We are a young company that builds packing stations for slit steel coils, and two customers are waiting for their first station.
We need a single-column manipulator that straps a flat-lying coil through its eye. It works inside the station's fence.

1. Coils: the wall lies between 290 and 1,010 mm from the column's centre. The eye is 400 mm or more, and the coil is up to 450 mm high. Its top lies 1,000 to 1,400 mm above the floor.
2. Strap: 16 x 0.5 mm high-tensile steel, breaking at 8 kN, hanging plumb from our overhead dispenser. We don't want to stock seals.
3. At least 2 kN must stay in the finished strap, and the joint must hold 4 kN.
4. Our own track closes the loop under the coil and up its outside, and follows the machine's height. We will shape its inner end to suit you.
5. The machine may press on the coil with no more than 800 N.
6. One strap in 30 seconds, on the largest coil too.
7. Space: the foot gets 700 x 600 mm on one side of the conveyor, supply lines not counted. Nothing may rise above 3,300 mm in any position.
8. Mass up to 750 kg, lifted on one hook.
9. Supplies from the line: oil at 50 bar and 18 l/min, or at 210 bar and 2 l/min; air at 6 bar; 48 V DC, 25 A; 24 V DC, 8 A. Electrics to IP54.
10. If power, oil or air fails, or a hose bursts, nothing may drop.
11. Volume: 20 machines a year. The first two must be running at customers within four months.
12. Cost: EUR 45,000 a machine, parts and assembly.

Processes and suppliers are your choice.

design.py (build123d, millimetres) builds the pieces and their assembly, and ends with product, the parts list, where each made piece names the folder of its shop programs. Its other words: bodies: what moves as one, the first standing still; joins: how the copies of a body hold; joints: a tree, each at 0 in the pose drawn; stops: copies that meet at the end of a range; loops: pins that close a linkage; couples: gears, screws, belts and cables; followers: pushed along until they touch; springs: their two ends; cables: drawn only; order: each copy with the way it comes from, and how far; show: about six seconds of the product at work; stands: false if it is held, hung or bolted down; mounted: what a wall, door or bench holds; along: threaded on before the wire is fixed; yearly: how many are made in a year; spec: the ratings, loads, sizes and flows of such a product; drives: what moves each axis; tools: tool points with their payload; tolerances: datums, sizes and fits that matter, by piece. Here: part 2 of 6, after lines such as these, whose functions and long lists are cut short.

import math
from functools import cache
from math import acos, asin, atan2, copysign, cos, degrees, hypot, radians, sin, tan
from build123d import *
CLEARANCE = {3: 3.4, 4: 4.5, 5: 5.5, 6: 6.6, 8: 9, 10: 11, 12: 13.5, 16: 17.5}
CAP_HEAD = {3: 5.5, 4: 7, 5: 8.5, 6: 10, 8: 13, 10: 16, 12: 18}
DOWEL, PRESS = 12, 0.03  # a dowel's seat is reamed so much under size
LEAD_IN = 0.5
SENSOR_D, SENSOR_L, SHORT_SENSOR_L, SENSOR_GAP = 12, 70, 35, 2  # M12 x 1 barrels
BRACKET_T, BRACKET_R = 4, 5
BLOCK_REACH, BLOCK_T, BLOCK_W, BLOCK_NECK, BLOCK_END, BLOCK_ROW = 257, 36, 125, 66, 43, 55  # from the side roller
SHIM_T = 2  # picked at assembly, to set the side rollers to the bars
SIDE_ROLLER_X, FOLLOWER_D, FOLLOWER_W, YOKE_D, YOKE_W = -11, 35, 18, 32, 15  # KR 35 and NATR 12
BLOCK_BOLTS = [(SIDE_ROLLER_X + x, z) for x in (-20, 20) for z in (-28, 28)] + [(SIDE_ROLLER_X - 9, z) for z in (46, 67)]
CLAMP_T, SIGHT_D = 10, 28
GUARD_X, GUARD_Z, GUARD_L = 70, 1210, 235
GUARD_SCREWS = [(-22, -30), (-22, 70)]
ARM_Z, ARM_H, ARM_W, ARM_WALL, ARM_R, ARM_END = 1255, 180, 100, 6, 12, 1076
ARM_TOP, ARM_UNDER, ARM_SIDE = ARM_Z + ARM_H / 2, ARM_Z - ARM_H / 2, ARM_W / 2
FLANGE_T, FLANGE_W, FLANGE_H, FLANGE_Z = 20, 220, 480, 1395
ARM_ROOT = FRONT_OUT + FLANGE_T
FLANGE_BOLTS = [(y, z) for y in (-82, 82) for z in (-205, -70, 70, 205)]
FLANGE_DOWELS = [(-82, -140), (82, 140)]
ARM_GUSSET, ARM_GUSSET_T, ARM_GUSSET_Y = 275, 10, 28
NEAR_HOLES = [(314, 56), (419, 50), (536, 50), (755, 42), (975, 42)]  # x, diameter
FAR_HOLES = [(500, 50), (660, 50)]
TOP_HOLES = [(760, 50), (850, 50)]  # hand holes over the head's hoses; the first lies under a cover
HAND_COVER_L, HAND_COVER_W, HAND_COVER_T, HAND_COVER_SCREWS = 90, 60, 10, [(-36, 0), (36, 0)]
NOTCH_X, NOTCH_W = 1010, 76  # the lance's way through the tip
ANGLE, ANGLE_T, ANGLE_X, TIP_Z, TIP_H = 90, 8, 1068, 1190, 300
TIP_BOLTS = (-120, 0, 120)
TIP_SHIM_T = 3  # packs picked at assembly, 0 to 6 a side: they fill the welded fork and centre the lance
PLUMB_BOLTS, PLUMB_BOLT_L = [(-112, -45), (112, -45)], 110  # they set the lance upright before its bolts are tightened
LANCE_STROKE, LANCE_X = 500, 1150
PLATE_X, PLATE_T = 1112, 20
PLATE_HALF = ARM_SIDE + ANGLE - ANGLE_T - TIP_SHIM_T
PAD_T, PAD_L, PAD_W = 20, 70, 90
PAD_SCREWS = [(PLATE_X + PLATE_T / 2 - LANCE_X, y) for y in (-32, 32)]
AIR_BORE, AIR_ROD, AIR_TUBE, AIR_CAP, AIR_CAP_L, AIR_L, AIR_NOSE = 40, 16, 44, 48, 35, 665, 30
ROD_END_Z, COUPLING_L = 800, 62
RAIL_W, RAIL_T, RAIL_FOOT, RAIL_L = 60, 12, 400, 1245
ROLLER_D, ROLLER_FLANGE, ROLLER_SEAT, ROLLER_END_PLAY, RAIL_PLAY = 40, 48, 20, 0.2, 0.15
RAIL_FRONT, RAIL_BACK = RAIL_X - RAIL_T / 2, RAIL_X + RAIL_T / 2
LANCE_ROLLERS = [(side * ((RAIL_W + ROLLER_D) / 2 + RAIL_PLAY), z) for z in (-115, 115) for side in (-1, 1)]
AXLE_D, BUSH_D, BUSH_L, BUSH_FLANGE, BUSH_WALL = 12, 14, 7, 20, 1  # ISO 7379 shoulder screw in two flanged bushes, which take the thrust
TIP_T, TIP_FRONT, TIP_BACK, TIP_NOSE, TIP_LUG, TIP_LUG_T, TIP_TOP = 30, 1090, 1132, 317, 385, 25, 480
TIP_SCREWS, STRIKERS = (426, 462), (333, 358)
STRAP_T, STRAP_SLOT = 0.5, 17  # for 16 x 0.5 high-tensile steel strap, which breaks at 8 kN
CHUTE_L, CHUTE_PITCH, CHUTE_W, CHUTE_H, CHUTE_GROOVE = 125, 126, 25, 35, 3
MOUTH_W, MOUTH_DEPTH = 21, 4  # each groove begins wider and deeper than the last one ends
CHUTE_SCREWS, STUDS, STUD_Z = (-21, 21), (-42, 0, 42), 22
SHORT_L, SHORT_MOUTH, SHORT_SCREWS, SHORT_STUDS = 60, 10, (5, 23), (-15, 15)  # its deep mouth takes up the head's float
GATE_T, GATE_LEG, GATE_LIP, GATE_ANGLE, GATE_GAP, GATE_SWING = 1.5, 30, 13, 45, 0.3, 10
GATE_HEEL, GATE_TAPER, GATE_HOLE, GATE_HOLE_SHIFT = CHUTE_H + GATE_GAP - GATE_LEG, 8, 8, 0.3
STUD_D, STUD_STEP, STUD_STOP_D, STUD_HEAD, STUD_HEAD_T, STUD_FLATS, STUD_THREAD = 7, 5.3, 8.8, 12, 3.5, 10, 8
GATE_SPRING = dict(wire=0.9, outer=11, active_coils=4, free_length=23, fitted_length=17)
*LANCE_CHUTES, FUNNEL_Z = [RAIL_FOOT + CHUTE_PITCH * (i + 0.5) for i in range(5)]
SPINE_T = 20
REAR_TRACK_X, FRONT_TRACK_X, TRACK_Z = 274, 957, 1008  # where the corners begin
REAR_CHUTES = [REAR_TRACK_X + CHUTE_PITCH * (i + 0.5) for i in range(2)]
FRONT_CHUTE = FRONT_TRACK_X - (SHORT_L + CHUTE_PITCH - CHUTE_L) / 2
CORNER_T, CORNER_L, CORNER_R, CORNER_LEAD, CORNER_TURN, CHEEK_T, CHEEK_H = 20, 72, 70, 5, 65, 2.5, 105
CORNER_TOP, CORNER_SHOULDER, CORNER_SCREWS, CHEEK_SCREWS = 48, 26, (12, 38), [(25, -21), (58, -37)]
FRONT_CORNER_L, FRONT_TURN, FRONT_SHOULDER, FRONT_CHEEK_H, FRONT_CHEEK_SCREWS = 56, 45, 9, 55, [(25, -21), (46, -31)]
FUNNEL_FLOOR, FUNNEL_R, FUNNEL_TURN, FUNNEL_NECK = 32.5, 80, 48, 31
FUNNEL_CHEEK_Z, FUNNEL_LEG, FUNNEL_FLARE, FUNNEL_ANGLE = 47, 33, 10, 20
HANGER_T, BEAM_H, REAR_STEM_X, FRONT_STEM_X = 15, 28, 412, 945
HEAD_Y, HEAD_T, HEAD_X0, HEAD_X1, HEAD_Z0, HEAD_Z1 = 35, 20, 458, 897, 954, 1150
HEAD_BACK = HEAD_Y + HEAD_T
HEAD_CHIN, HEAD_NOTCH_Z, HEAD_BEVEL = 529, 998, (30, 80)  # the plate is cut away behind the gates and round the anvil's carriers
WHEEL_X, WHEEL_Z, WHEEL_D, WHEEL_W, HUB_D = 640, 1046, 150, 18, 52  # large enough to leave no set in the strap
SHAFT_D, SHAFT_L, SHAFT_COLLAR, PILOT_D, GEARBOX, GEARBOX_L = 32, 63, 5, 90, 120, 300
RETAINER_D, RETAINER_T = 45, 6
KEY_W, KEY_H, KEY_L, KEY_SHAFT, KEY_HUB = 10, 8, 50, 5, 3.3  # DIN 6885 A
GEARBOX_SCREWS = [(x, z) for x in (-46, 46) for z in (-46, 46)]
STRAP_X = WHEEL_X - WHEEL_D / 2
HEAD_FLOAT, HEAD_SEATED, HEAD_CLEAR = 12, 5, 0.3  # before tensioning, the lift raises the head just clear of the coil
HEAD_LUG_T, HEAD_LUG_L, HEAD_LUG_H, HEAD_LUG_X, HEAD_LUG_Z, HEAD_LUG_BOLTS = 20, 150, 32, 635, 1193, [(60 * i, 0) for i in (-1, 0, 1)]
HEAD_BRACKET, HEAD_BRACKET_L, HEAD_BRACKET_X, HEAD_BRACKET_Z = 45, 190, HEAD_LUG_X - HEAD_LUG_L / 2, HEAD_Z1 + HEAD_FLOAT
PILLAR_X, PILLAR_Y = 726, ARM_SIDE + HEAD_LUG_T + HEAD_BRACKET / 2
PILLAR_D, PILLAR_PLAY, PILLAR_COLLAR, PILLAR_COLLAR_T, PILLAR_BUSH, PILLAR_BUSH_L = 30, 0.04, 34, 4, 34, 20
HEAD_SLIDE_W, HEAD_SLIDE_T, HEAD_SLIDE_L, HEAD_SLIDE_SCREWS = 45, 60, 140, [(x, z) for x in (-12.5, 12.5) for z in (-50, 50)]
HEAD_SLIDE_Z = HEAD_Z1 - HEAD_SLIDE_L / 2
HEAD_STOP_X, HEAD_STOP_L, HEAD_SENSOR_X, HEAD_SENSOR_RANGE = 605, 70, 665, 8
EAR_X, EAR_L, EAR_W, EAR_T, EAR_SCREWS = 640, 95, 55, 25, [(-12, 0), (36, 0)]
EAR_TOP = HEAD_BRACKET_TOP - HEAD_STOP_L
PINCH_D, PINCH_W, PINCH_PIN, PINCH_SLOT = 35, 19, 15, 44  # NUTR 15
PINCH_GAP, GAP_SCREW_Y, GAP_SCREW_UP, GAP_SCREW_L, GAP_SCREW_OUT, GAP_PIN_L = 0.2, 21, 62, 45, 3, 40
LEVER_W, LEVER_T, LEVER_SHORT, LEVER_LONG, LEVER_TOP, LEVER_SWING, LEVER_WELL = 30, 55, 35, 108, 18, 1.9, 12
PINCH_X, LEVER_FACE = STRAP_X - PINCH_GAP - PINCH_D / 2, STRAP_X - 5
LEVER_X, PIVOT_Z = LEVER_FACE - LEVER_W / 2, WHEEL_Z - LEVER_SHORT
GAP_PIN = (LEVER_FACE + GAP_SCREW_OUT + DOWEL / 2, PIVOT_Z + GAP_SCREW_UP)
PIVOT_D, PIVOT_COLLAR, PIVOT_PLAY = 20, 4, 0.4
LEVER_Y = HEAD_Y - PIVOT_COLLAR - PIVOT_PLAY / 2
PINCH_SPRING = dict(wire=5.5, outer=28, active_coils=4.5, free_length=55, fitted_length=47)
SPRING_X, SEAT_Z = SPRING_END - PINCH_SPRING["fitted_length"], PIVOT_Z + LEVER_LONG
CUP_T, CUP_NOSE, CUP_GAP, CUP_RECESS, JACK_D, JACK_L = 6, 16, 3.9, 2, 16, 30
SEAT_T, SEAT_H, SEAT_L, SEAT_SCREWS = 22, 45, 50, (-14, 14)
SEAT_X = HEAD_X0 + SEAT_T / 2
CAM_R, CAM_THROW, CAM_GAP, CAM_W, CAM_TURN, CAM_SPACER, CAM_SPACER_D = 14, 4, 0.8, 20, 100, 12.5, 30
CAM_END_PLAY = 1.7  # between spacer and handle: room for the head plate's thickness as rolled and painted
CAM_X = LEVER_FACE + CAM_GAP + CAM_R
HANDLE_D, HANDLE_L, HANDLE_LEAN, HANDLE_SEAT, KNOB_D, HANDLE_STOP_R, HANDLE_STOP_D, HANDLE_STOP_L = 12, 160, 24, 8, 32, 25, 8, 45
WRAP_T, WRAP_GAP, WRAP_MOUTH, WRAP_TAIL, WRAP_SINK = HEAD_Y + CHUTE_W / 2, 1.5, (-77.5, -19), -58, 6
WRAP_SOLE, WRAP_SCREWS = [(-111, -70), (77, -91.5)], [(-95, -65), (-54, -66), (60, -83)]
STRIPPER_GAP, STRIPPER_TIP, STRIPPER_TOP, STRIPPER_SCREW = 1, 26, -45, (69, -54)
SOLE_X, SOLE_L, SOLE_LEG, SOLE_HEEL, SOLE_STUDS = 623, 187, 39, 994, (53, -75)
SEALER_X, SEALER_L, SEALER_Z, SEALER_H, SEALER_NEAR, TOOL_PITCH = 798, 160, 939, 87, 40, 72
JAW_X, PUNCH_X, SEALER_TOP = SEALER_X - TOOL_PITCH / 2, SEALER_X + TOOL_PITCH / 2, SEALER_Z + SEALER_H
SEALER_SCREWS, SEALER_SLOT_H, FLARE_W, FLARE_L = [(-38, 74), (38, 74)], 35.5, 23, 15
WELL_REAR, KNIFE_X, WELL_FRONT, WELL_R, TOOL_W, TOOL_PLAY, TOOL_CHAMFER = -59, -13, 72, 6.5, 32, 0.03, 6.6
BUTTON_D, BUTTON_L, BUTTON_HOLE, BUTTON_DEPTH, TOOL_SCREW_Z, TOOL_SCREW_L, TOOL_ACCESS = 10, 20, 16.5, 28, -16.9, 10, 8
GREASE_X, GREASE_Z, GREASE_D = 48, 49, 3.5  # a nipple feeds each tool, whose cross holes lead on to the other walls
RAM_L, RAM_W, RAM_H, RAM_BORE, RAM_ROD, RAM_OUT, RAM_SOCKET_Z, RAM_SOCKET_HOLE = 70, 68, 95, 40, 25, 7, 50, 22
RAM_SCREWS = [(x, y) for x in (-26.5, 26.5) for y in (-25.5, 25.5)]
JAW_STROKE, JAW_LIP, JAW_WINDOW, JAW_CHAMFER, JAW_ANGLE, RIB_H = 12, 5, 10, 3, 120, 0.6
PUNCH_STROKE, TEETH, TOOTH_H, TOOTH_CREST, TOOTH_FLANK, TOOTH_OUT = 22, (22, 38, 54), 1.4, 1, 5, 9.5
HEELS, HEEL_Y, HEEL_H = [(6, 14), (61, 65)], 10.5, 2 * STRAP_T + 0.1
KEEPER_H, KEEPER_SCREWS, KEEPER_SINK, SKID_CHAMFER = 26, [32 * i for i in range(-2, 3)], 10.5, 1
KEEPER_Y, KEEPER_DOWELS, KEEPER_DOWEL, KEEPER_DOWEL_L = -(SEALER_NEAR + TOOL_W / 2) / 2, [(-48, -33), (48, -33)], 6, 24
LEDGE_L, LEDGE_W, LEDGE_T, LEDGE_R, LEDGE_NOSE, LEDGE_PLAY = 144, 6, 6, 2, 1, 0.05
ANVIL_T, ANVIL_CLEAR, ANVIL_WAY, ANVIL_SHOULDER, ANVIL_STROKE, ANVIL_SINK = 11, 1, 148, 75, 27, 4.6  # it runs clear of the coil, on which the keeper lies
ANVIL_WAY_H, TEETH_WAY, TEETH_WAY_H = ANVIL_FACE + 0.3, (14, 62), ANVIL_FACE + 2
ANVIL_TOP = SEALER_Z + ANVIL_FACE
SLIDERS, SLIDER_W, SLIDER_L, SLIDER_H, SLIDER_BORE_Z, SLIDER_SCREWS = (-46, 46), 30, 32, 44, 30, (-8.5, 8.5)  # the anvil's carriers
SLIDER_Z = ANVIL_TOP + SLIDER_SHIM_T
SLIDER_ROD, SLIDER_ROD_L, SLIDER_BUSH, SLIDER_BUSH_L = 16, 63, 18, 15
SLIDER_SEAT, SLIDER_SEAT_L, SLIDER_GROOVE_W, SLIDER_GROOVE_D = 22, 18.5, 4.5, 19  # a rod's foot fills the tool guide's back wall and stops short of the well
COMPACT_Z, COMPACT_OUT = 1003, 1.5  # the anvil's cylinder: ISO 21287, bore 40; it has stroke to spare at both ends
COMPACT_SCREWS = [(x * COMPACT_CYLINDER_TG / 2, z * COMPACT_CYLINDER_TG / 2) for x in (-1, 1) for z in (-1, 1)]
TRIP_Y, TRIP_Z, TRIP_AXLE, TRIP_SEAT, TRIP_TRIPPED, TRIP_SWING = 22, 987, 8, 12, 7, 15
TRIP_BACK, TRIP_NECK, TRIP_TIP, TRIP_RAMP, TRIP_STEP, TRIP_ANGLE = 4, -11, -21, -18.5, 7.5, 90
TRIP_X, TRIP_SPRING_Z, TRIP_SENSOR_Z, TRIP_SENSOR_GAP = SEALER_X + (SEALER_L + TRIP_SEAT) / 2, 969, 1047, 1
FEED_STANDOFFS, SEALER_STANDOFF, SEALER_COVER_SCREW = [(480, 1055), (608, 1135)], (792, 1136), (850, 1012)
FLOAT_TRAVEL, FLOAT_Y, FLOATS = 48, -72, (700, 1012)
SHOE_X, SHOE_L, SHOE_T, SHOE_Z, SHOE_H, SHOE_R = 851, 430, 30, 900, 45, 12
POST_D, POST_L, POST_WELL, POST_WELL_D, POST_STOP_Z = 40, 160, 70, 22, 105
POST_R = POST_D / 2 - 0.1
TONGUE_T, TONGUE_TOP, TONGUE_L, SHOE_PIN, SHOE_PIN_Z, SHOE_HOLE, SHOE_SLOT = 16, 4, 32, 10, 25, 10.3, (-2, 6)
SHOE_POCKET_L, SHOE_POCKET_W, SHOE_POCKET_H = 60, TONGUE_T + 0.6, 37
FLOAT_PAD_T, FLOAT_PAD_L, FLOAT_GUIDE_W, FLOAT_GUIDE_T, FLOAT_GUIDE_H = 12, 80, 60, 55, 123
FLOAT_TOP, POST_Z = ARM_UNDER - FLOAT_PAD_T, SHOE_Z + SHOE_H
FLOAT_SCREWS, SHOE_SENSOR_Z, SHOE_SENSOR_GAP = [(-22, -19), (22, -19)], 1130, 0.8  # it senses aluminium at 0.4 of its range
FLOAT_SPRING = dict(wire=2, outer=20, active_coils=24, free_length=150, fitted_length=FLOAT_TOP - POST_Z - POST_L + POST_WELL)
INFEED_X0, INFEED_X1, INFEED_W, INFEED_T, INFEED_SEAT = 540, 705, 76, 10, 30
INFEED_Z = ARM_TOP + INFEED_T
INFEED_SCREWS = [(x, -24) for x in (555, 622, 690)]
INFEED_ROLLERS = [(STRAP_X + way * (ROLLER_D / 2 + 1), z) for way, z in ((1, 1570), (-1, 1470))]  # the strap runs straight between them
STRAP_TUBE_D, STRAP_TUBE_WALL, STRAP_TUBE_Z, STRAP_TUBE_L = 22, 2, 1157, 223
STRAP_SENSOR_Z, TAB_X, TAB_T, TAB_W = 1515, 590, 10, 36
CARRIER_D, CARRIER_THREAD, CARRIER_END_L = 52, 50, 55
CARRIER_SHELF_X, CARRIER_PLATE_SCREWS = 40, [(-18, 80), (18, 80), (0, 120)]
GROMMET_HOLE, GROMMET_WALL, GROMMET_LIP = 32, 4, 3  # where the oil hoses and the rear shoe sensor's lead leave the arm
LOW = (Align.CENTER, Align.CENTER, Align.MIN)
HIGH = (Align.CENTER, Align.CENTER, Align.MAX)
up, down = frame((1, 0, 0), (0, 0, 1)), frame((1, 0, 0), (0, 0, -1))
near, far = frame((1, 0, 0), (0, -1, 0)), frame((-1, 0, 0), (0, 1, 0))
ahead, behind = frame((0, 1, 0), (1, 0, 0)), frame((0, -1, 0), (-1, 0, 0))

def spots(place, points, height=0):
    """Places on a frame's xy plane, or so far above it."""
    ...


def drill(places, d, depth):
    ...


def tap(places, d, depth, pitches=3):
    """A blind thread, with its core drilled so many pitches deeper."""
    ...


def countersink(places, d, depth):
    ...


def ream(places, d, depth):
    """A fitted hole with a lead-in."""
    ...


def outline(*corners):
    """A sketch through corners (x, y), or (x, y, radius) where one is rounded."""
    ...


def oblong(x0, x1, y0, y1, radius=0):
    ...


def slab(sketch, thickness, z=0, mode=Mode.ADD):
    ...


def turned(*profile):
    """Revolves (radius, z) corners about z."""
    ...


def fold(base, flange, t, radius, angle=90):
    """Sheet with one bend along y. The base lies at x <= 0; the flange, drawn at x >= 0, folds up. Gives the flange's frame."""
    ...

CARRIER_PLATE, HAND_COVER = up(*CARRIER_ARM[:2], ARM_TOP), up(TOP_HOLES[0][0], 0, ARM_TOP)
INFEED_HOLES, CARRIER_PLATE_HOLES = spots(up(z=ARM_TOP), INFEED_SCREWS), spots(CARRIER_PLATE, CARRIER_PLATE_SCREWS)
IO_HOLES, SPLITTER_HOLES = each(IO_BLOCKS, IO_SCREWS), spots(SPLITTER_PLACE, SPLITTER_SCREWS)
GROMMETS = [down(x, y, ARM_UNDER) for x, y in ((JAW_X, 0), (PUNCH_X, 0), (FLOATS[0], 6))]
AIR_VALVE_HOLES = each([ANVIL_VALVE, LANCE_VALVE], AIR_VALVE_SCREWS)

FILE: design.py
def make_clamp_plate():
    with BuildPart() as plate:
        slab(oblong(SIDE_ROLLER_X - BLOCK_NECK / 2, SIDE_ROLLER_X + BLOCK_NECK / 2, -BLOCK_END, BLOCK_ROW + 25, 5), CLAMP_T)
        drill(spots(up(), BLOCK_BOLTS, CLAMP_T), CLEARANCE[8], CLAMP_T)
        drill([up(SIDE_ROLLER_X, 0, CLAMP_T)], SIGHT_D, CLAMP_T)
    return plate.part


def make_roller_shim():
    with BuildPart() as shim:
        slab(oblong(SIDE_ROLLER_X - BLOCK_NECK / 2, SIDE_ROLLER_X + BLOCK_NECK / 2, -BLOCK_END, BLOCK_ROW + 22, 3), SHIM_T)
        drill(spots(up(), BLOCK_BOLTS, SHIM_T), CLEARANCE[8], SHIM_T)
        drill([up(SIDE_ROLLER_X, 0, SHIM_T)], SIGHT_D, SHIM_T)
    return shim.part


def make_carrier_guard():
    end = GUARD_L / 2
    with BuildPart() as guard:
        fold(outline((0, -end), (0, end), (-36, end, 5), (-36, -end + 20, 5), (-20, -end)),
             outline((0, -end), (30, -end, 5), (55, -end + 35, 5), (55, end - 35, 5), (30, end, 5), (0, end)), BRACKET_T, BRACKET_R)
        drill(spots(up(), GUARD_SCREWS, BRACKET_T), CLEARANCE[6], BRACKET_T)
    return guard.part


# ---------------------------------------------------------------- Arm

def make_arm_tube():
    """Origin at the middle of its root."""
    with BuildPart() as tube:
        with BuildSketch(Plane.YZ):
            RectangleRounded(ARM_W, ARM_H, ARM_R)
            RectangleRounded(ARM_W - 2 * ARM_WALL, ARM_H - 2 * ARM_WALL, ARM_R - ARM_WALL, mode=Mode.SUBTRACT)
        extrude(amount=ARM_END - ARM_ROOT)
        slab(oblong(NOTCH_X - ARM_ROOT, ARM_END - ARM_ROOT + 20, -NOTCH_W / 2, NOTCH_W / 2, 8), ARM_H, -ARM_H / 2, Mode.SUBTRACT)
        for d, places in (
            *[(d, [near(x, -ARM_SIDE, ARM_Z)]) for x, d in NEAR_HOLES],
            *[(d, [far(x, ARM_SIDE, ARM_Z)]) for x, d in FAR_HOLES],
            *[(d, [up(x, 0, ARM_TOP)]) for x, d in TOP_HOLES],
            (STRAP_TUBE_D + 2, [up(STRAP_X, 0, ARM_TOP), down(STRAP_X, 0, ARM_UNDER)]),
            (GROMMET_HOLE, GROMMETS),
            (6, INFEED_HOLES + CARRIER_PLATE_HOLES + spots(HAND_COVER, HAND_COVER_SCREWS)),
            (5, IO_HOLES + SPLITTER_HOLES),
            (3, AIR_VALVE_HOLES),
        ):
            drill([Pos(-ARM_ROOT, 0, -ARM_Z) * place for place in places], d, ARM_WALL + 1)
    return tube.part


def make_hand_hole_cover():
    with BuildPart() as cover:
        slab(oblong(-HAND_COVER_L / 2, HAND_COVER_L / 2, -HAND_COVER_W / 2, HAND_COVER_W / 2, 5), HAND_COVER_T)
        countersink(spots(up(), HAND_COVER_SCREWS, HAND_COVER_T), 6, HAND_COVER_T)
    return cover.part


def make_arm_flange():
    with BuildPart() as flange:
        slab(oblong(-FLANGE_W / 2, FLANGE_W / 2, -FLANGE_H / 2, FLANGE_H / 2, 10), FLANGE_T)
        drill(spots(up(), FLANGE_BOLTS, FLANGE_T), CLEARANCE[16], FLANGE_T)
        ream(spots(up(), FLANGE_DOWELS, FLANGE_T), DOWEL + PRESS, FLANGE_T)
    return flange.part


def make_arm_gusset():
    with BuildPart() as gusset:
        slab(outline((12, 0), (ARM_GUSSET, 0), (ARM_GUSSET, 6), (6, ARM_GUSSET), (0, ARM_GUSSET), (0, 12)), ARM_GUSSET_T)
    return gusset.part


def make_tip_angle():
    """Origin at its heel. The x leg is bolted to the roller plate, the y leg welded to the tube."""
    with BuildPart() as angle:
        slab(outline((0, 0), (ANGLE, 0), (ANGLE, ANGLE_T), (ANGLE_T, ANGLE_T), (ANGLE_T, ANGLE), (0, ANGLE)), TIP_H, -TIP_H / 2)
        drill([near(PLATE_X + PLATE_T / 2 - ANGLE_X, 0, z) for z in TIP_BOLTS], CLEARANCE[10], ANGLE_T)
    return angle.part


def hanger(x0, x1, stem_w, height, screws):
    """An upturned T, with its origin under the stem."""
    with BuildPart() as tee:
        slab(outline((x0, 0), (x1, 0), (x1, BEAM_H, 4), (stem_w / 2, BEAM_H, 8), (stem_w / 2, height), (-stem_w / 2, height),
                     (-stem_w / 2, BEAM_H, 8), (x0, BEAM_H, 4)), HANGER_T)
        drill([far(x, BEAM_H, HANGER_T / 2) for x in screws], CLEARANCE[6], BEAM_H)
    return tee.part


REAR_TRACK_SCREWS = [REAR_TRACK_X - x for x in CORNER_SCREWS] + [c + x for c in REAR_CHUTES for x in CHUTE_SCREWS]
FRONT_TRACK_SCREWS = [FRONT_TRACK_X + x for x in CORNER_SCREWS] + [FRONT_CHUTE - x for x in SHORT_SCREWS]


def make_rear_hanger():
    return hanger(195 - REAR_STEM_X, 510 - REAR_STEM_X, 32, ARM_UNDER - TRACK_Z, [x - REAR_STEM_X for x in REAR_TRACK_SCREWS])


def make_front_hanger():
    return hanger(HEAD_X1 - FRONT_STEM_X, FRONT_TRACK_X + CORNER_TOP - FRONT_STEM_X, 20, ARM_UNDER - TRACK_Z, [x - FRONT_STEM_X for x in FRONT_TRACK_SCREWS])


def make_head_lug():
    with BuildPart() as lug:
        slab(oblong(-HEAD_LUG_L / 2, HEAD_LUG_L / 2, -HEAD_LUG_H / 2, HEAD_LUG_H / 2, 5), HEAD_LUG_T)
        drill(spots(up(), HEAD_LUG_BOLTS, HEAD_LUG_T), 12, HEAD_LUG_T)
    return lug.part


def make_float_pad():
    """Origin over the post."""
    with BuildPart() as pad:
        slab(oblong(-FLOAT_GUIDE_W / 2, FLOAT_GUIDE_W / 2, -FLOAT_GUIDE_T / 2 - 3, FLOAT_PAD_L - FLOAT_GUIDE_T / 2, 3), FLOAT_PAD_T)
        countersink(spots(up(), FLOAT_SCREWS, FLOAT_PAD_T), 6, FLOAT_PAD_T)
    return pad.part


def make_carrier_plate():
    """Origin under the carrier's end."""
    with BuildPart() as plate:
        slab(outline((-38, -38, 15), (38, -38, 15), (32, 135, 6), (-32, 135, 6)), BRACKET_T)
        drill([up(z=BRACKET_T)], CARRIER_THREAD + 0.5, BRACKET_T)
        drill(spots(up(), CARRIER_PLATE_SCREWS, BRACKET_T), CLEARANCE[6], BRACKET_T)
    return plate.part


def make_infeed_base():
    """Origin on the strap's line."""
    with BuildPart() as base:
        slab(oblong(INFEED_X0 - STRAP_X, INFEED_X1 - STRAP_X, -INFEED_W / 2, INFEED_W / 2, 5), INFEED_T)
        drill([up(z=INFEED_T)], STRAP_TUBE_D + 0.3, INFEED_T)
        drill(spots(up(-STRAP_X), INFEED_SCREWS, INFEED_T), CLEARANCE[6], INFEED_T)
    return base.part


def make_infeed_upright():
    """Origin at its foot, on the strap's line."""
    with BuildPart() as upright:
        slab(outline((-20, 0), (135, 0), (135, 130, 20), (65, 130, 10), (65, 245, 20), (-20, 245, 20), (-20, 150, 10), (-37, 130, 10), (-37, 100, 10), (-20, 80, 10)), INFEED_T)
        drill(spots(up(-STRAP_X, -INFEED_Z), INFEED_ROLLERS, INFEED_T), 10, INFEED_T)
    return upright.part


def make_sensor_tab():
    with BuildPart() as tab:
        slab(outline((INFEED_SEAT / 2, -TAB_W / 2), (INFEED_SEAT / 2, TAB_W / 2), (-TAB_W / 2, TAB_W / 2, 6), (-TAB_W / 2, -TAB_W / 2, 6)), TAB_T)
        drill([up(z=TAB_T)], SENSOR_D, TAB_T)
    return tab.part


def make_strap_tube():
    with BuildPart() as tube:
        Cylinder(STRAP_TUBE_D / 2, STRAP_TUBE_L, align=LOW)
        bore = STRAP_TUBE_D - 2 * STRAP_TUBE_WALL
        drill([down()], bore, STRAP_TUBE_L)
        with Locations((0, 0, STRAP_TUBE_L)):  # leads the strap in
            Cone(bore / 2, bore / 2 + 1.5, 1.5, align=HIGH, mode=Mode.SUBTRACT)
    return tube.part


def roller_half(seat):
    return (seat - ROLLER_END_PLAY) / 2 - BUSH_WALL


def flanged_roller(seat, groove):
    half, tread, rim, bore = roller_half(seat), ROLLER_D / 2, ROLLER_FLANGE / 2, BUSH_D
    side = [(tread, groove / 2), (rim, groove / 2), (rim, half - LEAD_IN), (rim - LEAD_IN, half), (bore / 2 + LEAD_IN, half), (bore / 2, half - LEAD_IN)]
    with BuildPart() as roller:
        turned(*[(r, -z) for r, z in reversed(side)], *side)
    return roller.part


def make_infeed_roller():
    return flanged_roller(INFEED_SEAT, STRAP_SLOT)


# ---------------------------------------------------------------- Lance

def make_lance_roller():
    return flanged_roller(ROLLER_SEAT, RAIL_T + ROLLER_END_PLAY)


def make_roller_plate():
    with BuildPart() as plate:
        Box(2 * PLATE_HALF, TIP_H, PLATE_T, align=LOW)
        slab(oblong(-70, 70, -75, 75, 20), PLATE_T, mode=Mode.SUBTRACT)
        drill(spots(up(), LANCE_ROLLERS + PLUMB_BOLTS, PLATE_T), 10, PLATE_T)
        tap([side(way * PLATE_HALF, z, PLATE_T / 2) for side, way in ((ahead, 1), (behind, -1)) for z in TIP_BOLTS], 10, 24)
        tap([far(y, TIP_H / 2, PLATE_T / 2) for _, y in PAD_SCREWS], 8, 18)
    return plate.part


def make_tip_shim():
    with BuildPart() as shim:
        Box(PLATE_T, TIP_H, TIP_SHIM_T, align=LOW)
        drill([up(0, z, TIP_SHIM_T) for z in TIP_BOLTS], CLEARANCE[10], TIP_SHIM_T)
    return shim.part


def make_cylinder_pad():
    """Origin on the cylinder's axis."""
    with BuildPart() as pad:
        slab(oblong(PLATE_X - LANCE_X, PLATE_X - LANCE_X + PAD_L, -PAD_W / 2, PAD_W / 2, 5), PAD_T)
        drill([up(z=PAD_T)], AIR_NOSE, PAD_T)  # M30 x 1.5
        drill(spots(up(), PAD_SCREWS, PAD_T), CLEARANCE[8], PAD_T)
    return pad.part


LANCE_CHUTE_SCREWS = [c + z for c in [*LANCE_CHUTES, FUNNEL_Z] for z in CHUTE_SCREWS]


def make_lance_rail():
    """Origin at its foot, on the face that carries the chutes."""
    with BuildPart() as rail:
        slab(oblong(-RAIL_W / 2, RAIL_W / 2, 0, RAIL_L), RAIL_T)
        countersink([up(0, z - RAIL_FOOT, RAIL_T) for z in LANCE_CHUTE_SCREWS], 6, RAIL_T)
        drill([up(0, z - RAIL_FOOT, RAIL_T) for z in TIP_SCREWS], 8, RAIL_T)
    return rail.part


def make_lance_spine():
    """Origin at its foot. It stands the chutes off the rail, clear of the rollers' flanges."""
    with BuildPart() as spine:
        slab(oblong(-CHUTE_W / 2, CHUTE_W / 2, 0, FUNNEL_Z + CHUTE_PITCH / 2 - RAIL_FOOT), SPINE_T)
        drill([up(0, z - RAIL_FOOT, SPINE_T) for z in LANCE_CHUTE_SCREWS], CLEARANCE[6], SPINE_T)
    return spine.part


def make_lance_tip():
    """Origin at the rail's back and foot. The nose docks in the station's lower track."""
    front, back, lug = TIP_FRONT - RAIL_BACK, TIP_BACK - RAIL_BACK, LANCE_X - RAIL_BACK
    nose, under, top = TIP_NOSE - RAIL_FOOT, TIP_LUG - RAIL_FOOT, TIP_TOP - RAIL_FOOT
    with BuildPart() as tip:
        slab(outline((front, nose, 6), (back, nose, 6), (back, under, 3), (lug + 18, under, 4), (lug + 18, under + TIP_LUG_T, 4), (back, under + TIP_LUG_T, 3),
                     (back, top, 4), (0, top), (0, -4, 3), (front, -4, 3)), TIP_T)
        drill([ahead(back, z - RAIL_FOOT, TIP_T / 2) for z in TIP_SCREWS], CLEARANCE[8], back)
        drill([ahead(back, z - RAIL_FOOT, TIP_T / 2) for z in STRIKERS], CLEARANCE[8], back - front)
        drill([far(lug, under + TIP_LUG_T, TIP_T / 2)], CLEARANCE[12], TIP_LUG_T)
    return tip.part


EXTENSION_L = ROD_END_Z - COUPLING_L - TIP_LUG - TIP_LUG_T

EXTENSION_THREADS = (15, 43)  # M12 into the coupling, and through the tip
TOMMY_D = 6  # cross hole to tighten it by


def make_extension_rod():
    """Origin at the shoulder that stands on the tip."""
    r, (upper, lower), top = AIR_ROD / 2, EXTENSION_THREADS, EXTENSION_L
    with BuildPart() as rod:
        turned((0, -lower), (4.8, -lower), (6, 1.2 - lower), (6, -3), (4.7, -3), (4.7, 0), (r, 0), (r, top), (4.7, top), (4.7, top + 3), (6, top + 3),
               (6, top + upper - 1.2), (4.8, top + upper), (0, top + upper))
        drill([near(0, -r, top - 20)], TOMMY_D, AIR_ROD)
    return rod.part


# ---------------------------------------------------------------- Strap way

def chute(length, mouth, screws, studs):
    """Its back lies on z = 0; the strap runs toward -x, in the groove, which is hardened and left bare."""
    with BuildPart() as bar:
        Box(length, CHUTE_W, CHUTE_H, align=LOW)
        loft([ahead(x) * oblong(-width / 2, width / 2, CHUTE_H - depth, CHUTE_H + 1)
              for x, width, depth in ((-length / 2, STRAP_SLOT, CHUTE_GROOVE), (length / 2, MOUTH_W, mouth))], ruled=True, mode=Mode.SUBTRACT)
        tap([down(x) for x in screws], 6, 16)
        drill([near(x, -CHUTE_W / 2, STUD_Z) for x in studs], 5, CHUTE_W)
    return bar.part


def make_strap_chute():
    return chute(CHUTE_L, MOUTH_DEPTH, CHUTE_SCREWS, STUDS)


def make_short_chute():
    return chute(SHORT_L, SHORT_MOUTH, SHORT_SCREWS, SHORT_STUDS)


def gate(length, leg, studs):
    """Its slanted lip reaches under the strap's edge; taut strap wedges it aside. The holes leave it room to rock."""
    half = length / 2 - 0.5
    with BuildPart() as sheet:
        fold(outline((0, -half), (0, half), (-leg, half, 3), (-leg, -half, 3)),
             outline((0, -half), (GATE_LIP, GATE_TAPER - half, 3), (GATE_LIP, half - GATE_TAPER, 3), (0, half)), GATE_T, GATE_T, GATE_ANGLE)
        drill([up(STUD_Z - GATE_HEEL - leg + GATE_HOLE_SHIFT, y, GATE_T) for y in studs], GATE_HOLE, GATE_T)
    return sheet.part


def make_strap_gate():
    return gate(CHUTE_L, GATE_LEG, STUDS)


def make_short_gate():
    return gate(SHORT_L, GATE_LEG, SHORT_STUDS)


def make_sole_gate():
    return gate(SOLE_L, SOLE_LEG, SOLE_STUDS)


STUD_SEAT = GATE_T + GATE_SPRING["fitted_length"]


def make_gate_stud():
    """The gate hangs on the shank, and rocks as far as the step."""
    step, top = STUD_STEP, STUD_SEAT + STUD_HEAD_T
    with BuildPart() as stud:
        turned((0, -STUD_THREAD), (1.9, -STUD_THREAD), (2.5, 0.6 - STUD_THREAD), (2.5, -1.5), (1.9, -1.5), (1.9, 0), (STUD_D / 2, 0), (STUD_D / 2, step),
               (STUD_STOP_D / 2, step), (STUD_STOP_D / 2, STUD_SEAT), (STUD_HEAD / 2, STUD_SEAT), (STUD_HEAD / 2, top), (0, top))
        with Locations(*[(0, way * (STUD_FLATS + STUD_HEAD) / 2, top) for way in (-1, 1)]):
            Box(STUD_HEAD, STUD_HEAD, STUD_HEAD_T - 1, align=HIGH, mode=Mode.SUBTRACT)
    return stud.part


def coil_spring(wire, outer, fitted_length, **_):
    with BuildPart() as spring:
        Cylinder(outer / 2, fitted_length, align=LOW)
        drill([down()], outer - 2 * wire, fitted_length)
    return spring.part


def make_gate_spring():
    return coil_spring(**GATE_SPRING)


def corner_core(floor, turn, length, shoulder, screws):
    """Origin at its top, where it meets a chute."""
    lip = (CORNER_LEAD + CORNER_R * sin(radians(turn)), floor - CORNER_R * (1 - cos(radians(turn))))
    with BuildPart() as core:
        with BuildSketch():
            with BuildLine():
                Polyline((CORNER_LEAD, floor), (0, floor), (0, 0), (CORNER_TOP, 0), (length, -shoulder), (length, lip[1]), lip)
                RadiusArc(lip, (CORNER_LEAD, floor), -CORNER_R)
            make_face()
        extrude(amount=CORNER_T, dir=(0, 0, 1))
        drill(spots(up(), screws, CORNER_T), 5, CORNER_T)
        tap([far(x, 0, CORNER_T / 2) for x in CORNER_SCREWS], 6, 14)
    return core.part


def make_corner_core():
    return corner_core((CHUTE_GROOVE + MOUTH_DEPTH) / 2 - CHUTE_H, CORNER_TURN, CORNER_L, CORNER_SHOULDER, CHEEK_SCREWS)


def make_front_corner_core():
    return corner_core(MOUTH_DEPTH - CHUTE_H, FRONT_TURN, FRONT_CORNER_L, FRONT_SHOULDER, FRONT_CHEEK_SCREWS)


def make_corner_cheek():
    with BuildPart() as cheek:
        slab(outline((0, 0), (CORNER_TOP, 0), (CORNER_L, -CORNER_SHOULDER), (CORNER_L, -CHEEK_H, 5), (CORNER_TOP, -CHEEK_H, 5), (0, -52, 5)), CHEEK_T)
        drill(spots(up(), CHEEK_SCREWS, CHEEK_T), CLEARANCE[5], CHEEK_T)
    return cheek.part


def make_front_corner_cheek():
    with BuildPart() as cheek:
        slab(outline((0, 0), (CORNER_TOP, 0), (FRONT_CORNER_L, -FRONT_SHOULDER), (FRONT_CORNER_L, -FRONT_CHEEK_H, 5), (15, -FRONT_CHEEK_H, 5), (0, -45, 5)), CHEEK_T)
        drill(spots(up(), FRONT_CHEEK_SCREWS, CHEEK_T), CLEARANCE[5], CHEEK_T)
    return cheek.part


def make_lance_funnel():
    """Its back lies on y = 0, and x runs up the lance. The curve catches the strap from the front corner and lays it into the top chute."""
    foot, turn = -CHUTE_L / 2, radians(FUNNEL_TURN)
    nose = (foot + FUNNEL_R * sin(turn), FUNNEL_FLOOR + FUNNEL_R * (1 - cos(turn)))
    with BuildPart() as funnel:
        with BuildSketch():
            with BuildLine():
                Polyline((foot, FUNNEL_FLOOR), (foot, 0), (-foot, 0), (-foot, FUNNEL_NECK), (nose[0] + 4, nose[1]), nose)
                RadiusArc(nose, (foot, FUNNEL_FLOOR), FUNNEL_R)
            make_face()
        extrude(amount=CORNER_T, dir=(0, 0, 1))
        drill([up(x, STUD_Z, CORNER_T) for x in STUDS], 5, CORNER_T)
        tap([near(x, 0, CORNER_T / 2) for x in CHUTE_SCREWS], 6, 16)
    return funnel.part


def make_funnel_cheek():
    """Its flare takes up the lance's side play."""
    half = CHUTE_L / 2 - 0.5
    with BuildPart() as cheek:
        fold(outline((0, -half), (0, half), (-FUNNEL_LEG, half, 3), (-FUNNEL_LEG, -half, 3)),
             outline((0, -half), (FUNNEL_FLARE, -half, 3), (FUNNEL_FLARE, half, 3), (0, half)), CHEEK_T, CHEEK_T, FUNNEL_ANGLE)
        drill([up(STUD_Z - FUNNEL_CHEEK_Z, y, CHEEK_T) for y in STUDS], CLEARANCE[5], CHEEK_T)
    return cheek.part


# ---------------------------------------------------------------- Contact shoe

def shoe_slot():
    rear, front = (FLOATS[1] - SHOE_X + x for x in SHOE_SLOT)
    with BuildSketch(mode=Mode.PRIVATE) as sketch:
        with Locations(((rear + front) / 2, SHOE_PIN_Z)):
            SlotCenterToCenter(front - rear, SHOE_HOLE)
    return sketch.sketch


def make_contact_shoe():
    with BuildPart() as shoe:
        slab(outline((-SHOE_L / 2, 0, SHOE_R), (SHOE_L / 2, 0, SHOE_R), (SHOE_L / 2, SHOE_H), (-SHOE_L / 2, SHOE_H)), SHOE_T)
        with BuildSketch(*[Plane(far(x - SHOE_X, SHOE_H, SHOE_T / 2)) for x in FLOATS]):
            RectangleRounded(SHOE_POCKET_L, SHOE_POCKET_W, 5.5)
        extrude(amount=-SHOE_POCKET_H, mode=Mode.SUBTRACT)
        drill([up(FLOATS[0] - SHOE_X, SHOE_PIN_Z, SHOE_T)], SHOE_HOLE, SHOE_T)
        slab(shoe_slot(), SHOE_T, mode=Mode.SUBTRACT)
    return shoe.part


def make_float_post():
    """Origin level with the shoe's top."""
    r = POST_R
    with BuildPart() as post:
        turned((0, -TONGUE_L), (r - 1, -TONGUE_L), (r, 1 - TONGUE_L), (r, POST_L - 1), (r - 1, POST_L), (0, POST_L))
        with Locations(*[(0, way * (TONGUE_T + POST_D) / 2, TONGUE_TOP) for way in (-1, 1)]):
            Box(POST_D, POST_D, TONGUE_TOP + TONGUE_L, align=HIGH, mode=Mode.SUBTRACT)
        ream([near(0, -TONGUE_T / 2, SHOE_PIN_Z - SHOE_H)], SHOE_PIN - PRESS, TONGUE_T)
        drill([up(z=POST_L)], POST_WELL_D, POST_WELL)
        drill([far(0, r, POST_STOP_Z)], 12, 1)  # seat of the stop screw
        drill([far(0, r, POST_STOP_Z)], 6, r)
    return post.part


def float_guide(sensor):
    """Origin at its top. The slot's ends stop the post's screw; a sensor in one wall sees the post rise."""
    slot = POST_Z + POST_STOP_Z + FLOAT_TRAVEL / 2 - FLOAT_TOP
    with BuildPart() as guide:
        Box(FLOAT_GUIDE_W, FLOAT_GUIDE_T, FLOAT_GUIDE_H, align=HIGH)
        ream([down(z=-FLOAT_GUIDE_H)], POST_D, FLOAT_GUIDE_H)
        tap(spots(up(), FLOAT_SCREWS), 6, 16)
        with BuildSketch(Plane(far(0, FLOAT_GUIDE_T / 2, slot))):
            RectangleRounded(CAP_HEAD[6] + 0.6, FLOAT_TRAVEL + CAP_HEAD[6], CAP_HEAD[6] / 2)
        extrude(amount=-FLOAT_GUIDE_T / 2, mode=Mode.SUBTRACT)
        drill([sensor], SENSOR_D, POST_D / 2)
    return guide.part


GUIDE_SENSORS = [far(0, FLOAT_GUIDE_T / 2, SHOE_SENSOR_Z - FLOAT_TOP), behind(-FLOAT_GUIDE_W / 2, 0, SHOE_SENSOR_Z - FLOAT_TOP)]


def make_float_guide():
    return float_guide(GUIDE_SENSORS[0])


def make_sensor_guide():
    return float_guide(GUIDE_SENSORS[1])


def make_float_spring():
    return coil_spring(**FLOAT_SPRING)


# ---------------------------------------------------------------- Strapping head

HEAD_SLIDE_BOLTS = [(PILLAR_X + x, HEAD_SLIDE_Z + z) for x, z in HEAD_SLIDE_SCREWS]
EAR_BOLTS = [(EAR_X + x, EAR_TOP - EAR_T / 2 + z) for x, z in EAR_SCREWS]
SEALER_BOLTS = [(SEALER_X + x, SEALER_Z + z) for x, z in SEALER_SCREWS]
SEAT_BOLTS = [(SEAT_X, SEAT_Z + z) for z in SEAT_SCREWS]
HANDLE_STOP_ANGLE = degrees(asin((HANDLE_D + HANDLE_STOP_D) / 2 / HANDLE_STOP_R))
HANDLE_STOPS = [(CAM_X - HANDLE_STOP_R * sin(radians(a)), SEAT_Z - HANDLE_STOP_R * cos(radians(a)))
                for a in (HANDLE_LEAN - HANDLE_STOP_ANGLE, HANDLE_LEAN + CAM_TURN + HANDLE_STOP_ANGLE)]
TRIP_POCKET_D, TRIP_POCKET = GATE_SPRING["outer"] + 0.5, TRIP_Y + TRIP_BACK + GATE_SPRING["fitted_length"] - HEAD_Y
HUB_END = HEAD_BACK - SHAFT_COLLAR


def make_head_plate():
    """Origin on the feed wheel's axis, on the far face."""
    notches = [(SEALER_X + x + way * (SLIDER_W / 2 + 2), z) for x in SLIDERS for way, z in ((-1, HEAD_Z0), (-1, HEAD_NOTCH_Z), (1, HEAD_NOTCH_Z), (1, HEAD_Z0))]
    corners = [(HEAD_X0, HEAD_Z1), (HEAD_X0, HEAD_NOTCH_Z), (HEAD_CHIN, HEAD_NOTCH_Z), (HEAD_CHIN, HEAD_Z0), *notches,
               (HEAD_X1, HEAD_Z0), (HEAD_X1, HEAD_Z1 - HEAD_BEVEL[1]), (HEAD_X1 - HEAD_BEVEL[0], HEAD_Z1)]
    face = up(-WHEEL_X, -WHEEL_Z, HEAD_T)
    with BuildPart() as plate:
        slab(outline(*[(x - WHEEL_X, z - WHEEL_Z, 4) for x, z in corners]), HEAD_T)
        ream([down()], PILOT_D, HEAD_T)
        ream(spots(face, [(LEVER_X, PIVOT_Z), (CAM_X, SEAT_Z)]), PIVOT_D, HEAD_T)
        ream([down(x - WHEEL_X, z - WHEEL_Z) for x, z in HANDLE_STOPS], HANDLE_STOP_D - PRESS, HEAD_T)
        ream(spots(face, [GAP_PIN]), DOWEL - PRESS, HEAD_T)
        countersink(spots(face, HEAD_SLIDE_BOLTS), 10, HEAD_T)
        drill(spots(face, [(TRIP_X, TRIP_SPRING_Z)]), TRIP_POCKET_D, TRIP_POCKET)
        for d, points in (
            (RAM_SOCKET_HOLE, [(x, SEALER_TOP + RAM_SOCKET_Z) for x in (JAW_X, PUNCH_X)]),
            (SENSOR_D, [(TRIP_X, TRIP_SENSOR_Z)]),
            (CLEARANCE[10], SEALER_BOLTS),
            (CLEARANCE[8], SEAT_BOLTS),
            (8, [(WHEEL_X + x, WHEEL_Z + z) for x, z in GEARBOX_SCREWS] + EAR_BOLTS),
            (6, [*FEED_STANDOFFS, SEALER_STANDOFF]),
            (5, [(WHEEL_X + x, WHEEL_Z + z) for x, z in [*WRAP_SCREWS, STRIPPER_SCREW]] + [(SEALER_X + x, COMPACT_Z + z) for x, z in COMPACT_SCREWS]),
        ):
            drill(spots(face, points), d, HEAD_T)
    return plate.part


def make_head_bracket():
    """Origin under the pillar's seat."""
    top, rear = up(-PILLAR_X, 0, HEAD_BRACKET), HEAD_BRACKET_X - PILLAR_X
    with BuildPart() as bracket:
        slab(oblong(rear, rear + HEAD_BRACKET_L, -HEAD_BRACKET / 2, HEAD_BRACKET / 2), HEAD_BRACKET)
        ream([top * Pos(PILLAR_X)], PILLAR_D - PRESS, HEAD_BRACKET)
        ream([down(HEAD_STOP_X - PILLAR_X)], SLIDER_BUSH, HEAD_BRACKET)
        drill([top * Pos(HEAD_SENSOR_X)], SENSOR_D, HEAD_BRACKET)
        drill(spots(far(HEAD_LUG_X - PILLAR_X, HEAD_BRACKET / 2, HEAD_LUG_Z - HEAD_BRACKET_Z), HEAD_LUG_BOLTS), CLEARANCE[12], HEAD_BRACKET)
    return bracket.part


PILLAR_L = HEAD_BRACKET + HEAD_FLOAT + HEAD_SLIDE_L


def make_head_pillar():
    """Origin under its collar, which faces +z."""
    seat, journal, collar = PILLAR_D / 2, (PILLAR_D - PILLAR_PLAY) / 2, PILLAR_COLLAR / 2
    with BuildPart() as pillar:
        turned((0, -PILLAR_COLLAR_T), (collar - LEAD_IN, -PILLAR_COLLAR_T), (collar, LEAD_IN - PILLAR_COLLAR_T), (collar, 0), (seat, 0), (seat, HEAD_BRACKET),
               (journal, HEAD_BRACKET), (journal, PILLAR_L - 1), (journal - 1, PILLAR_L), (0, PILLAR_L))
    return pillar.part


def make_head_slide():
    """Origin amid its bore. A bush is pressed into each end."""
    back = HEAD_BACK - PILLAR_Y
    with BuildPart() as block:
        slab(oblong(-HEAD_SLIDE_W / 2, HEAD_SLIDE_W / 2, back, back + HEAD_SLIDE_T), HEAD_SLIDE_L, -HEAD_SLIDE_L / 2)
        ream([up(z=HEAD_SLIDE_L / 2), down(z=-HEAD_SLIDE_L / 2)], PILLAR_BUSH, HEAD_SLIDE_L)
        tap(spots(near(y=back), HEAD_SLIDE_SCREWS), 10, 17)
    return block.part


def make_head_ear():
    """Origin amid the face that lies on the head plate. It is lined up on the stop screw, and then tightened."""
    with BuildPart() as ear:
        Box(EAR_L, EAR_T, EAR_W, align=LOW)
        drill(spots(up(), EAR_SCREWS, EAR_W), CLEARANCE[8], EAR_W)
        drill([near(HEAD_STOP_X - EAR_X, -EAR_T / 2, PILLAR_Y - HEAD_BACK)], 12, EAR_T)
    return ear.part


def make_feed_wheel():
    """Origin in the strap's plane, hub toward +z. The tread is knurled."""
    rim, half, bore = WHEEL_D / 2, WHEEL_W / 2, SHAFT_D / 2
    with BuildPart() as wheel:
        turned((bore, -half), (rim - LEAD_IN, -half), (rim, LEAD_IN - half), (rim, half - LEAD_IN), (rim - LEAD_IN, half), (HUB_D / 2, half, 2),
               (HUB_D / 2, HUB_END - LEAD_IN), (HUB_D / 2 - LEAD_IN, HUB_END), (bore + LEAD_IN, HUB_END), (bore, HUB_END - LEAD_IN))
        slab(oblong(0, bore + KEY_HUB, -KEY_W / 2, KEY_W / 2), HUB_END + half, -half, Mode.SUBTRACT)
    return wheel.part


def make_wheel_retainer():
    bore, rim = CLEARANCE[12] / 2, RETAINER_D / 2
    with BuildPart() as retainer:
        turned((bore, 0), (rim, 0), (rim, RETAINER_T - 1), (rim - 1, RETAINER_T), (bore, RETAINER_T))
    return retainer.part


def make_pinch_lever():
    """Origin at the pivot, on its back."""
    with BuildPart() as lever:
        slab(oblong(-LEVER_W / 2, LEVER_W / 2, -LEVER_W / 2, LEVER_LONG + LEVER_TOP), LEVER_T)
        ream([up(z=LEVER_T)], PIVOT_D, LEVER_T)
        ream([up(PINCH_X - LEVER_X, LEVER_SHORT, LEVER_T)], PINCH_PIN - PRESS, LEVER_T)
        with BuildSketch(Plane.YZ):
            with Locations((LEVER_SHORT, LEVER_Y)):
                RectangleRounded(PINCH_SLOT, PINCH_W + 0.4, 5.5)
        extrude(amount=LEVER_W, both=True, mode=Mode.SUBTRACT)
        drill([behind(-LEVER_W / 2, LEVER_LONG, LEVER_Y)], PINCH_SPRING["outer"] + 1, LEVER_WELL)
        drill([behind(-LEVER_W / 2, GAP_SCREW_UP, LEVER_Y - GAP_SCREW_Y)], 8, LEVER_W)
    return lever.part


AXLE_END, AXLE_THREADS = PIVOT_COLLAR + LEVER_T + PIVOT_PLAY, (26, 20)


def make_lever_axle():
    """Origin under the collar, which is drawn against the head plate: the lever's end play doesn't hang on the plate's thickness."""
    spigot, journal, collar, tail = (PIVOT_D - 0.03) / 2, (PIVOT_D - 0.06) / 2, LEVER_W / 2, 1 - HEAD_T
    with BuildPart() as axle:
        turned((0, tail), (spigot - LEAD_IN, tail), (spigot, tail + LEAD_IN), (spigot, 0), (collar, 0), (collar, PIVOT_COLLAR), (journal, PIVOT_COLLAR),
               (journal, AXLE_END - LEAD_IN), (journal - LEAD_IN, AXLE_END), (0, AXLE_END))
        tap([down(z=tail)], 12, AXLE_THREADS[0])
        tap([up(z=AXLE_END)], 10, AXLE_THREADS[1])
    return axle.part


def make_roller_pin():
    r = PINCH_PIN / 2
    with BuildPart() as pin:
        turned((0, 0), (r - 1, 0), (r, 1), (r, LEVER_T - 1), (r - 1, LEVER_T), (0, LEVER_T))
    return pin.part


def make_pinch_spring():
    return coil_spring(**PINCH_SPRING)


def make_spring_cup():
    """Origin under the spring. Its nose guides the spring and ends the lever's swing."""
    rim, nose, tip = PINCH_SPRING["outer"] / 2, CUP_NOSE / 2, PINCH_SPRING["fitted_length"] - CUP_GAP
    with BuildPart() as cup:
        turned((0, -CUP_T), (rim, -CUP_T), (rim, 0), (nose, 0), (nose, tip), (0, tip))
        drill([down(z=-CUP_T)], JACK_D + 0.5, CUP_RECESS)
    return cup.part


def make_spring_seat():
    with BuildPart() as seat:
        Box(SEAT_T, SEAT_H, SEAT_L, align=LOW)
        tap([down(0, z) for z in SEAT_SCREWS], 8, 18)
        drill([ahead(SEAT_T / 2, 0, HEAD_Y)], JACK_D, SEAT_T)
    return seat.part


HANDLE_Z = HEAD_T + CAM_SPACER + CAM_END_PLAY + HANDLE_D / 2


def eccentric():
    with BuildSketch(mode=Mode.PRIVATE) as sketch:
        with PolarLocations(CAM_THROW, 1, 90 - HANDLE_LEAN):
            Circle(CAM_R)
    return sketch.sketch


def make_release_cam():
    """Origin on the head plate's near face. The handle stands out along +y."""
    r, end = (PIVOT_D - 0.1) / 2, HANDLE_Z + 10
    with BuildPart() as cam:
        turned((0, -0.2), (r, -0.2), (r, end - 1), (r - 1, end), (0, end))
        slab(eccentric(), CAM_W, -0.2 - CAM_W)
        drill([far(0, r, HANDLE_Z)], HANDLE_D + 1, r - HANDLE_SEAT)
        drill([far(0, r, HANDLE_Z)], 10, 2 * r)
    return cam.part


def make_cam_spacer():
    return make_ring(PIVOT_D + 0.2, CAM_SPACER_D, CAM_SPACER)


SEALER_MOUTH = SEALER_X - SEALER_L / 2 - WHEEL_X  # from the wheel's axis
SOLE_Z = SOLE_HEEL + GATE_HEEL
SOLE_HOLES = [(SOLE_X - x - WHEEL_X, SOLE_Z - STUD_Z - WHEEL_Z) for x in SOLE_STUDS]


def guide_holes(screws, stud):
    """The screws' heads lie sunk under the sole's gate."""
    drill(spots(up(), screws, WRAP_T), CLEARANCE[5], WRAP_T)
    drill(spots(up(), screws, WRAP_T), CAP_HEAD[5] + 1, WRAP_SINK)
    tap([up(*stud, WRAP_T)], 5, STUD_THREAD + 3)


def make_wrap_guide():
    """Origin on the feed wheel's axis. It catches the strap under the nip and lays it into the sealer; its sole leads the returning end."""
    r, back, ((tail, _), (nose, _)) = WHEEL_D / 2 + WRAP_GAP, LEVER_FACE + 1 - WHEEL_X, WRAP_SOLE
    tangent = atan2(WRAP_MOUTH[1], WRAP_MOUTH[0]) + acos(r / hypot(*WRAP_MOUTH))
    with BuildPart() as guide:
        slab(outline((back, WRAP_MOUTH[1]), (back, WRAP_TAIL, 7.5), (tail, WRAP_TAIL), *WRAP_SOLE, (nose, -r, 3), (0, -r), (r * cos(tangent), r * sin(tangent)), WRAP_MOUTH), WRAP_T)
        drill([up(z=WRAP_T)], 2 * r, WRAP_T)
        guide_holes(WRAP_SCREWS, SOLE_HOLES[0])
    return guide.part


def make_strap_stripper():
    """Origin on the feed wheel's axis. It keeps the strap's end down, and butts against the tool guide."""
    r = WHEEL_D / 2
    with BuildPart() as stripper:
        slab(outline((STRIPPER_TIP, 1.6 - r), (SEALER_MOUTH, -r), (SEALER_MOUTH, STRIPPER_TOP), (STRIPPER_TIP, STRIPPER_TOP)), WRAP_T)
        drill([up(z=WRAP_T)], 2 * (r + STRIPPER_GAP), WRAP_T)
        guide_holes([STRIPPER_SCREW], SOLE_HOLES[1])
    return stripper.part


TOOL_TOP, RAM_PLACES = SEALER_TOP - RAM_OUT, (-TOOL_PITCH / 2, TOOL_PITCH / 2)
FLARES = [(-SEALER_L / 2, FLARE_W, FLARE_L - SEALER_L / 2), (WELL_FRONT - 4, FLARE_W, SEALER_L / 2)]  # mouth, its width, throat


GREASE_POINTS, KEEPER_DOWEL_SEAT = [(-GREASE_X, GREASE_Z), (GREASE_X, GREASE_Z)], KEEPER_DOWEL_L / 2 + 3
SLIDER_SEAT_Z, DOG_SCREW_Y = SLIDER_Z + SLIDER_BORE_Z - SEALER_Z, HEAD_Y - SLIDER_SEAT_L / 2


def tool_well(stock=0):
    return oblong(WELL_REAR + stock, WELL_FRONT - stock, stock - TOOL_W / 2, TOOL_W / 2 - stock, WELL_R - stock)


def make_tool_guide():
    """Origin under its middle. Strap runs through along x, jaw and punch slide side by side in the hard, ground well, the anvil slides along y."""
    end, wall, nipples = SEALER_L / 2, HEAD_Y - TOOL_W / 2, spots(near(y=-SEALER_NEAR), GREASE_POINTS)
    with BuildPart() as guide:
        slab(oblong(-end, end, -SEALER_NEAR, HEAD_Y), SEALER_H)
        slab(tool_well(), SEALER_H, mode=Mode.SUBTRACT)
        Box(SEALER_L, STRAP_SLOT, SEALER_SLOT_H, align=LOW, mode=Mode.SUBTRACT)
        for mouth, width, throat in FLARES:
            slab(outline((mouth, -width / 2), (throat, -STRAP_SLOT / 2), (throat, STRAP_SLOT / 2), (mouth, width / 2)), SEALER_SLOT_H, mode=Mode.SUBTRACT)
        slab(oblong(-ANVIL_WAY / 2, ANVIL_WAY / 2, -SEALER_NEAR, HEAD_Y), ANVIL_WAY_H, mode=Mode.SUBTRACT)
        slab(oblong(*TEETH_WAY, 0, HEAD_Y), TEETH_WAY_H, mode=Mode.SUBTRACT)
        slab(oblong(-end, end, -SEALER_NEAR, -TOOL_W / 2), KEEPER_H, mode=Mode.SUBTRACT)
        tap([place for x in RAM_PLACES for place in spots(up(x), RAM_SCREWS, SEALER_H)], 8, 19)
        tap([down(x, KEEPER_Y, KEEPER_H) for x in KEEPER_SCREWS], 10, 22)
        ream([down(x, y, KEEPER_H) for x, y in KEEPER_DOWELS], KEEPER_DOWEL - PRESS, KEEPER_DOWEL_SEAT)
        drill([far(x, HEAD_Y, z) for x, z in SEALER_SCREWS], 10, wall)
        ream([far(x, HEAD_Y, SLIDER_SEAT_Z) for x in SLIDERS], SLIDER_SEAT - PRESS, HEAD_Y)
        drill([down(x, DOG_SCREW_Y) for x in SLIDERS], 6, SLIDER_SEAT_Z)
        drill([near(x, -SEALER_NEAR, TOOL_TOP + TOOL_SCREW_Z - SEALER_Z) for x in RAM_PLACES], TOOL_ACCESS, SEALER_NEAR)
        drill(nipples, 6, 8)
        drill(nipples, 5, SEALER_NEAR)
        tap([near(SEALER_COVER_SCREW[0] - SEALER_X, -SEALER_NEAR, SEALER_COVER_SCREW[1] - SEALER_Z)], 6, 12)
        tap([ahead(end, TRIP_Y, TRIP_Z - SEALER_Z)], 6, 13)
    return guide.part

def make_keeper():
    """Origin as the tool guide's. It is the head's skid; its ledge carries the anvil's tip, and its face stops the anvil with the die under the punch."""
    end, face, nose, screws = SEALER_L / 2, -TOOL_W / 2, LEDGE_W - TOOL_W / 2, [down(x, KEEPER_Y) for x in KEEPER_SCREWS]
    body = [(face, KEEPER_H - LEAD_IN), (face - LEAD_IN, KEEPER_H), (-SEALER_NEAR, KEEPER_H), (-SEALER_NEAR, SKID_CHAMFER), (SKID_CHAMFER - SEALER_NEAR, 0)]
    with BuildPart() as keeper:
        extrude(Plane.YZ * outline(*body, (face, 0)), end, both=True)
        extrude(Plane.YZ * outline(*body, (nose, 0), (nose, LEDGE_T - LEDGE_NOSE), (nose - LEDGE_NOSE, LEDGE_T), (face, LEDGE_T, LEDGE_R)), LEDGE_L / 2, both=True)
        drill(screws, CLEARANCE[10], KEEPER_H)
        drill(screws, CAP_HEAD[10] + 1, KEEPER_SINK)
        ream(spots(up(), KEEPER_DOWELS, KEEPER_H), KEEPER_DOWEL + PRESS, KEEPER_H)
    return keeper.part


TOOL_GREASE_Z = SEALER_Z + GREASE_Z - TOOL_TOP
JAW_L, PUNCH_L = TOOL_TOP - ANVIL_TOP - JAW_STROKE, TOOL_TOP - ANVIL_TOP - PUNCH_STROKE - HEEL_H


def tool_outline(end, play=TOOL_PLAY):
    """From the knife's line to one end of the well, whose round corners it clears."""
    way = 1 if end > KNIFE_X else -1
    knife, x, y, corner = KNIFE_X + way * play, end - way * play, TOOL_W / 2 - play, TOOL_CHAMFER - 2 * play
    return outline((knife, -y), (x - way * corner, -y), (x, corner - y), (x, y - corner), (x - way * corner, y), (knife, y))


def tool(end, length, ram):
    """Origin on top, over the sealer's middle. It hangs by a set screw behind the head of a button in its cylinder's rod, and drops out below."""
    slab(tool_outline(end), length, -length)
    drill([up(ram)], BUTTON_HOLE, BUTTON_DEPTH)
    drill([near(ram, -TOOL_W / 2, TOOL_SCREW_Z)], 6, TOOL_W / 2)
    drill([near(copysign(GREASE_X, ram), -TOOL_W / 2, TOOL_GREASE_Z)], GREASE_D, TOOL_W)
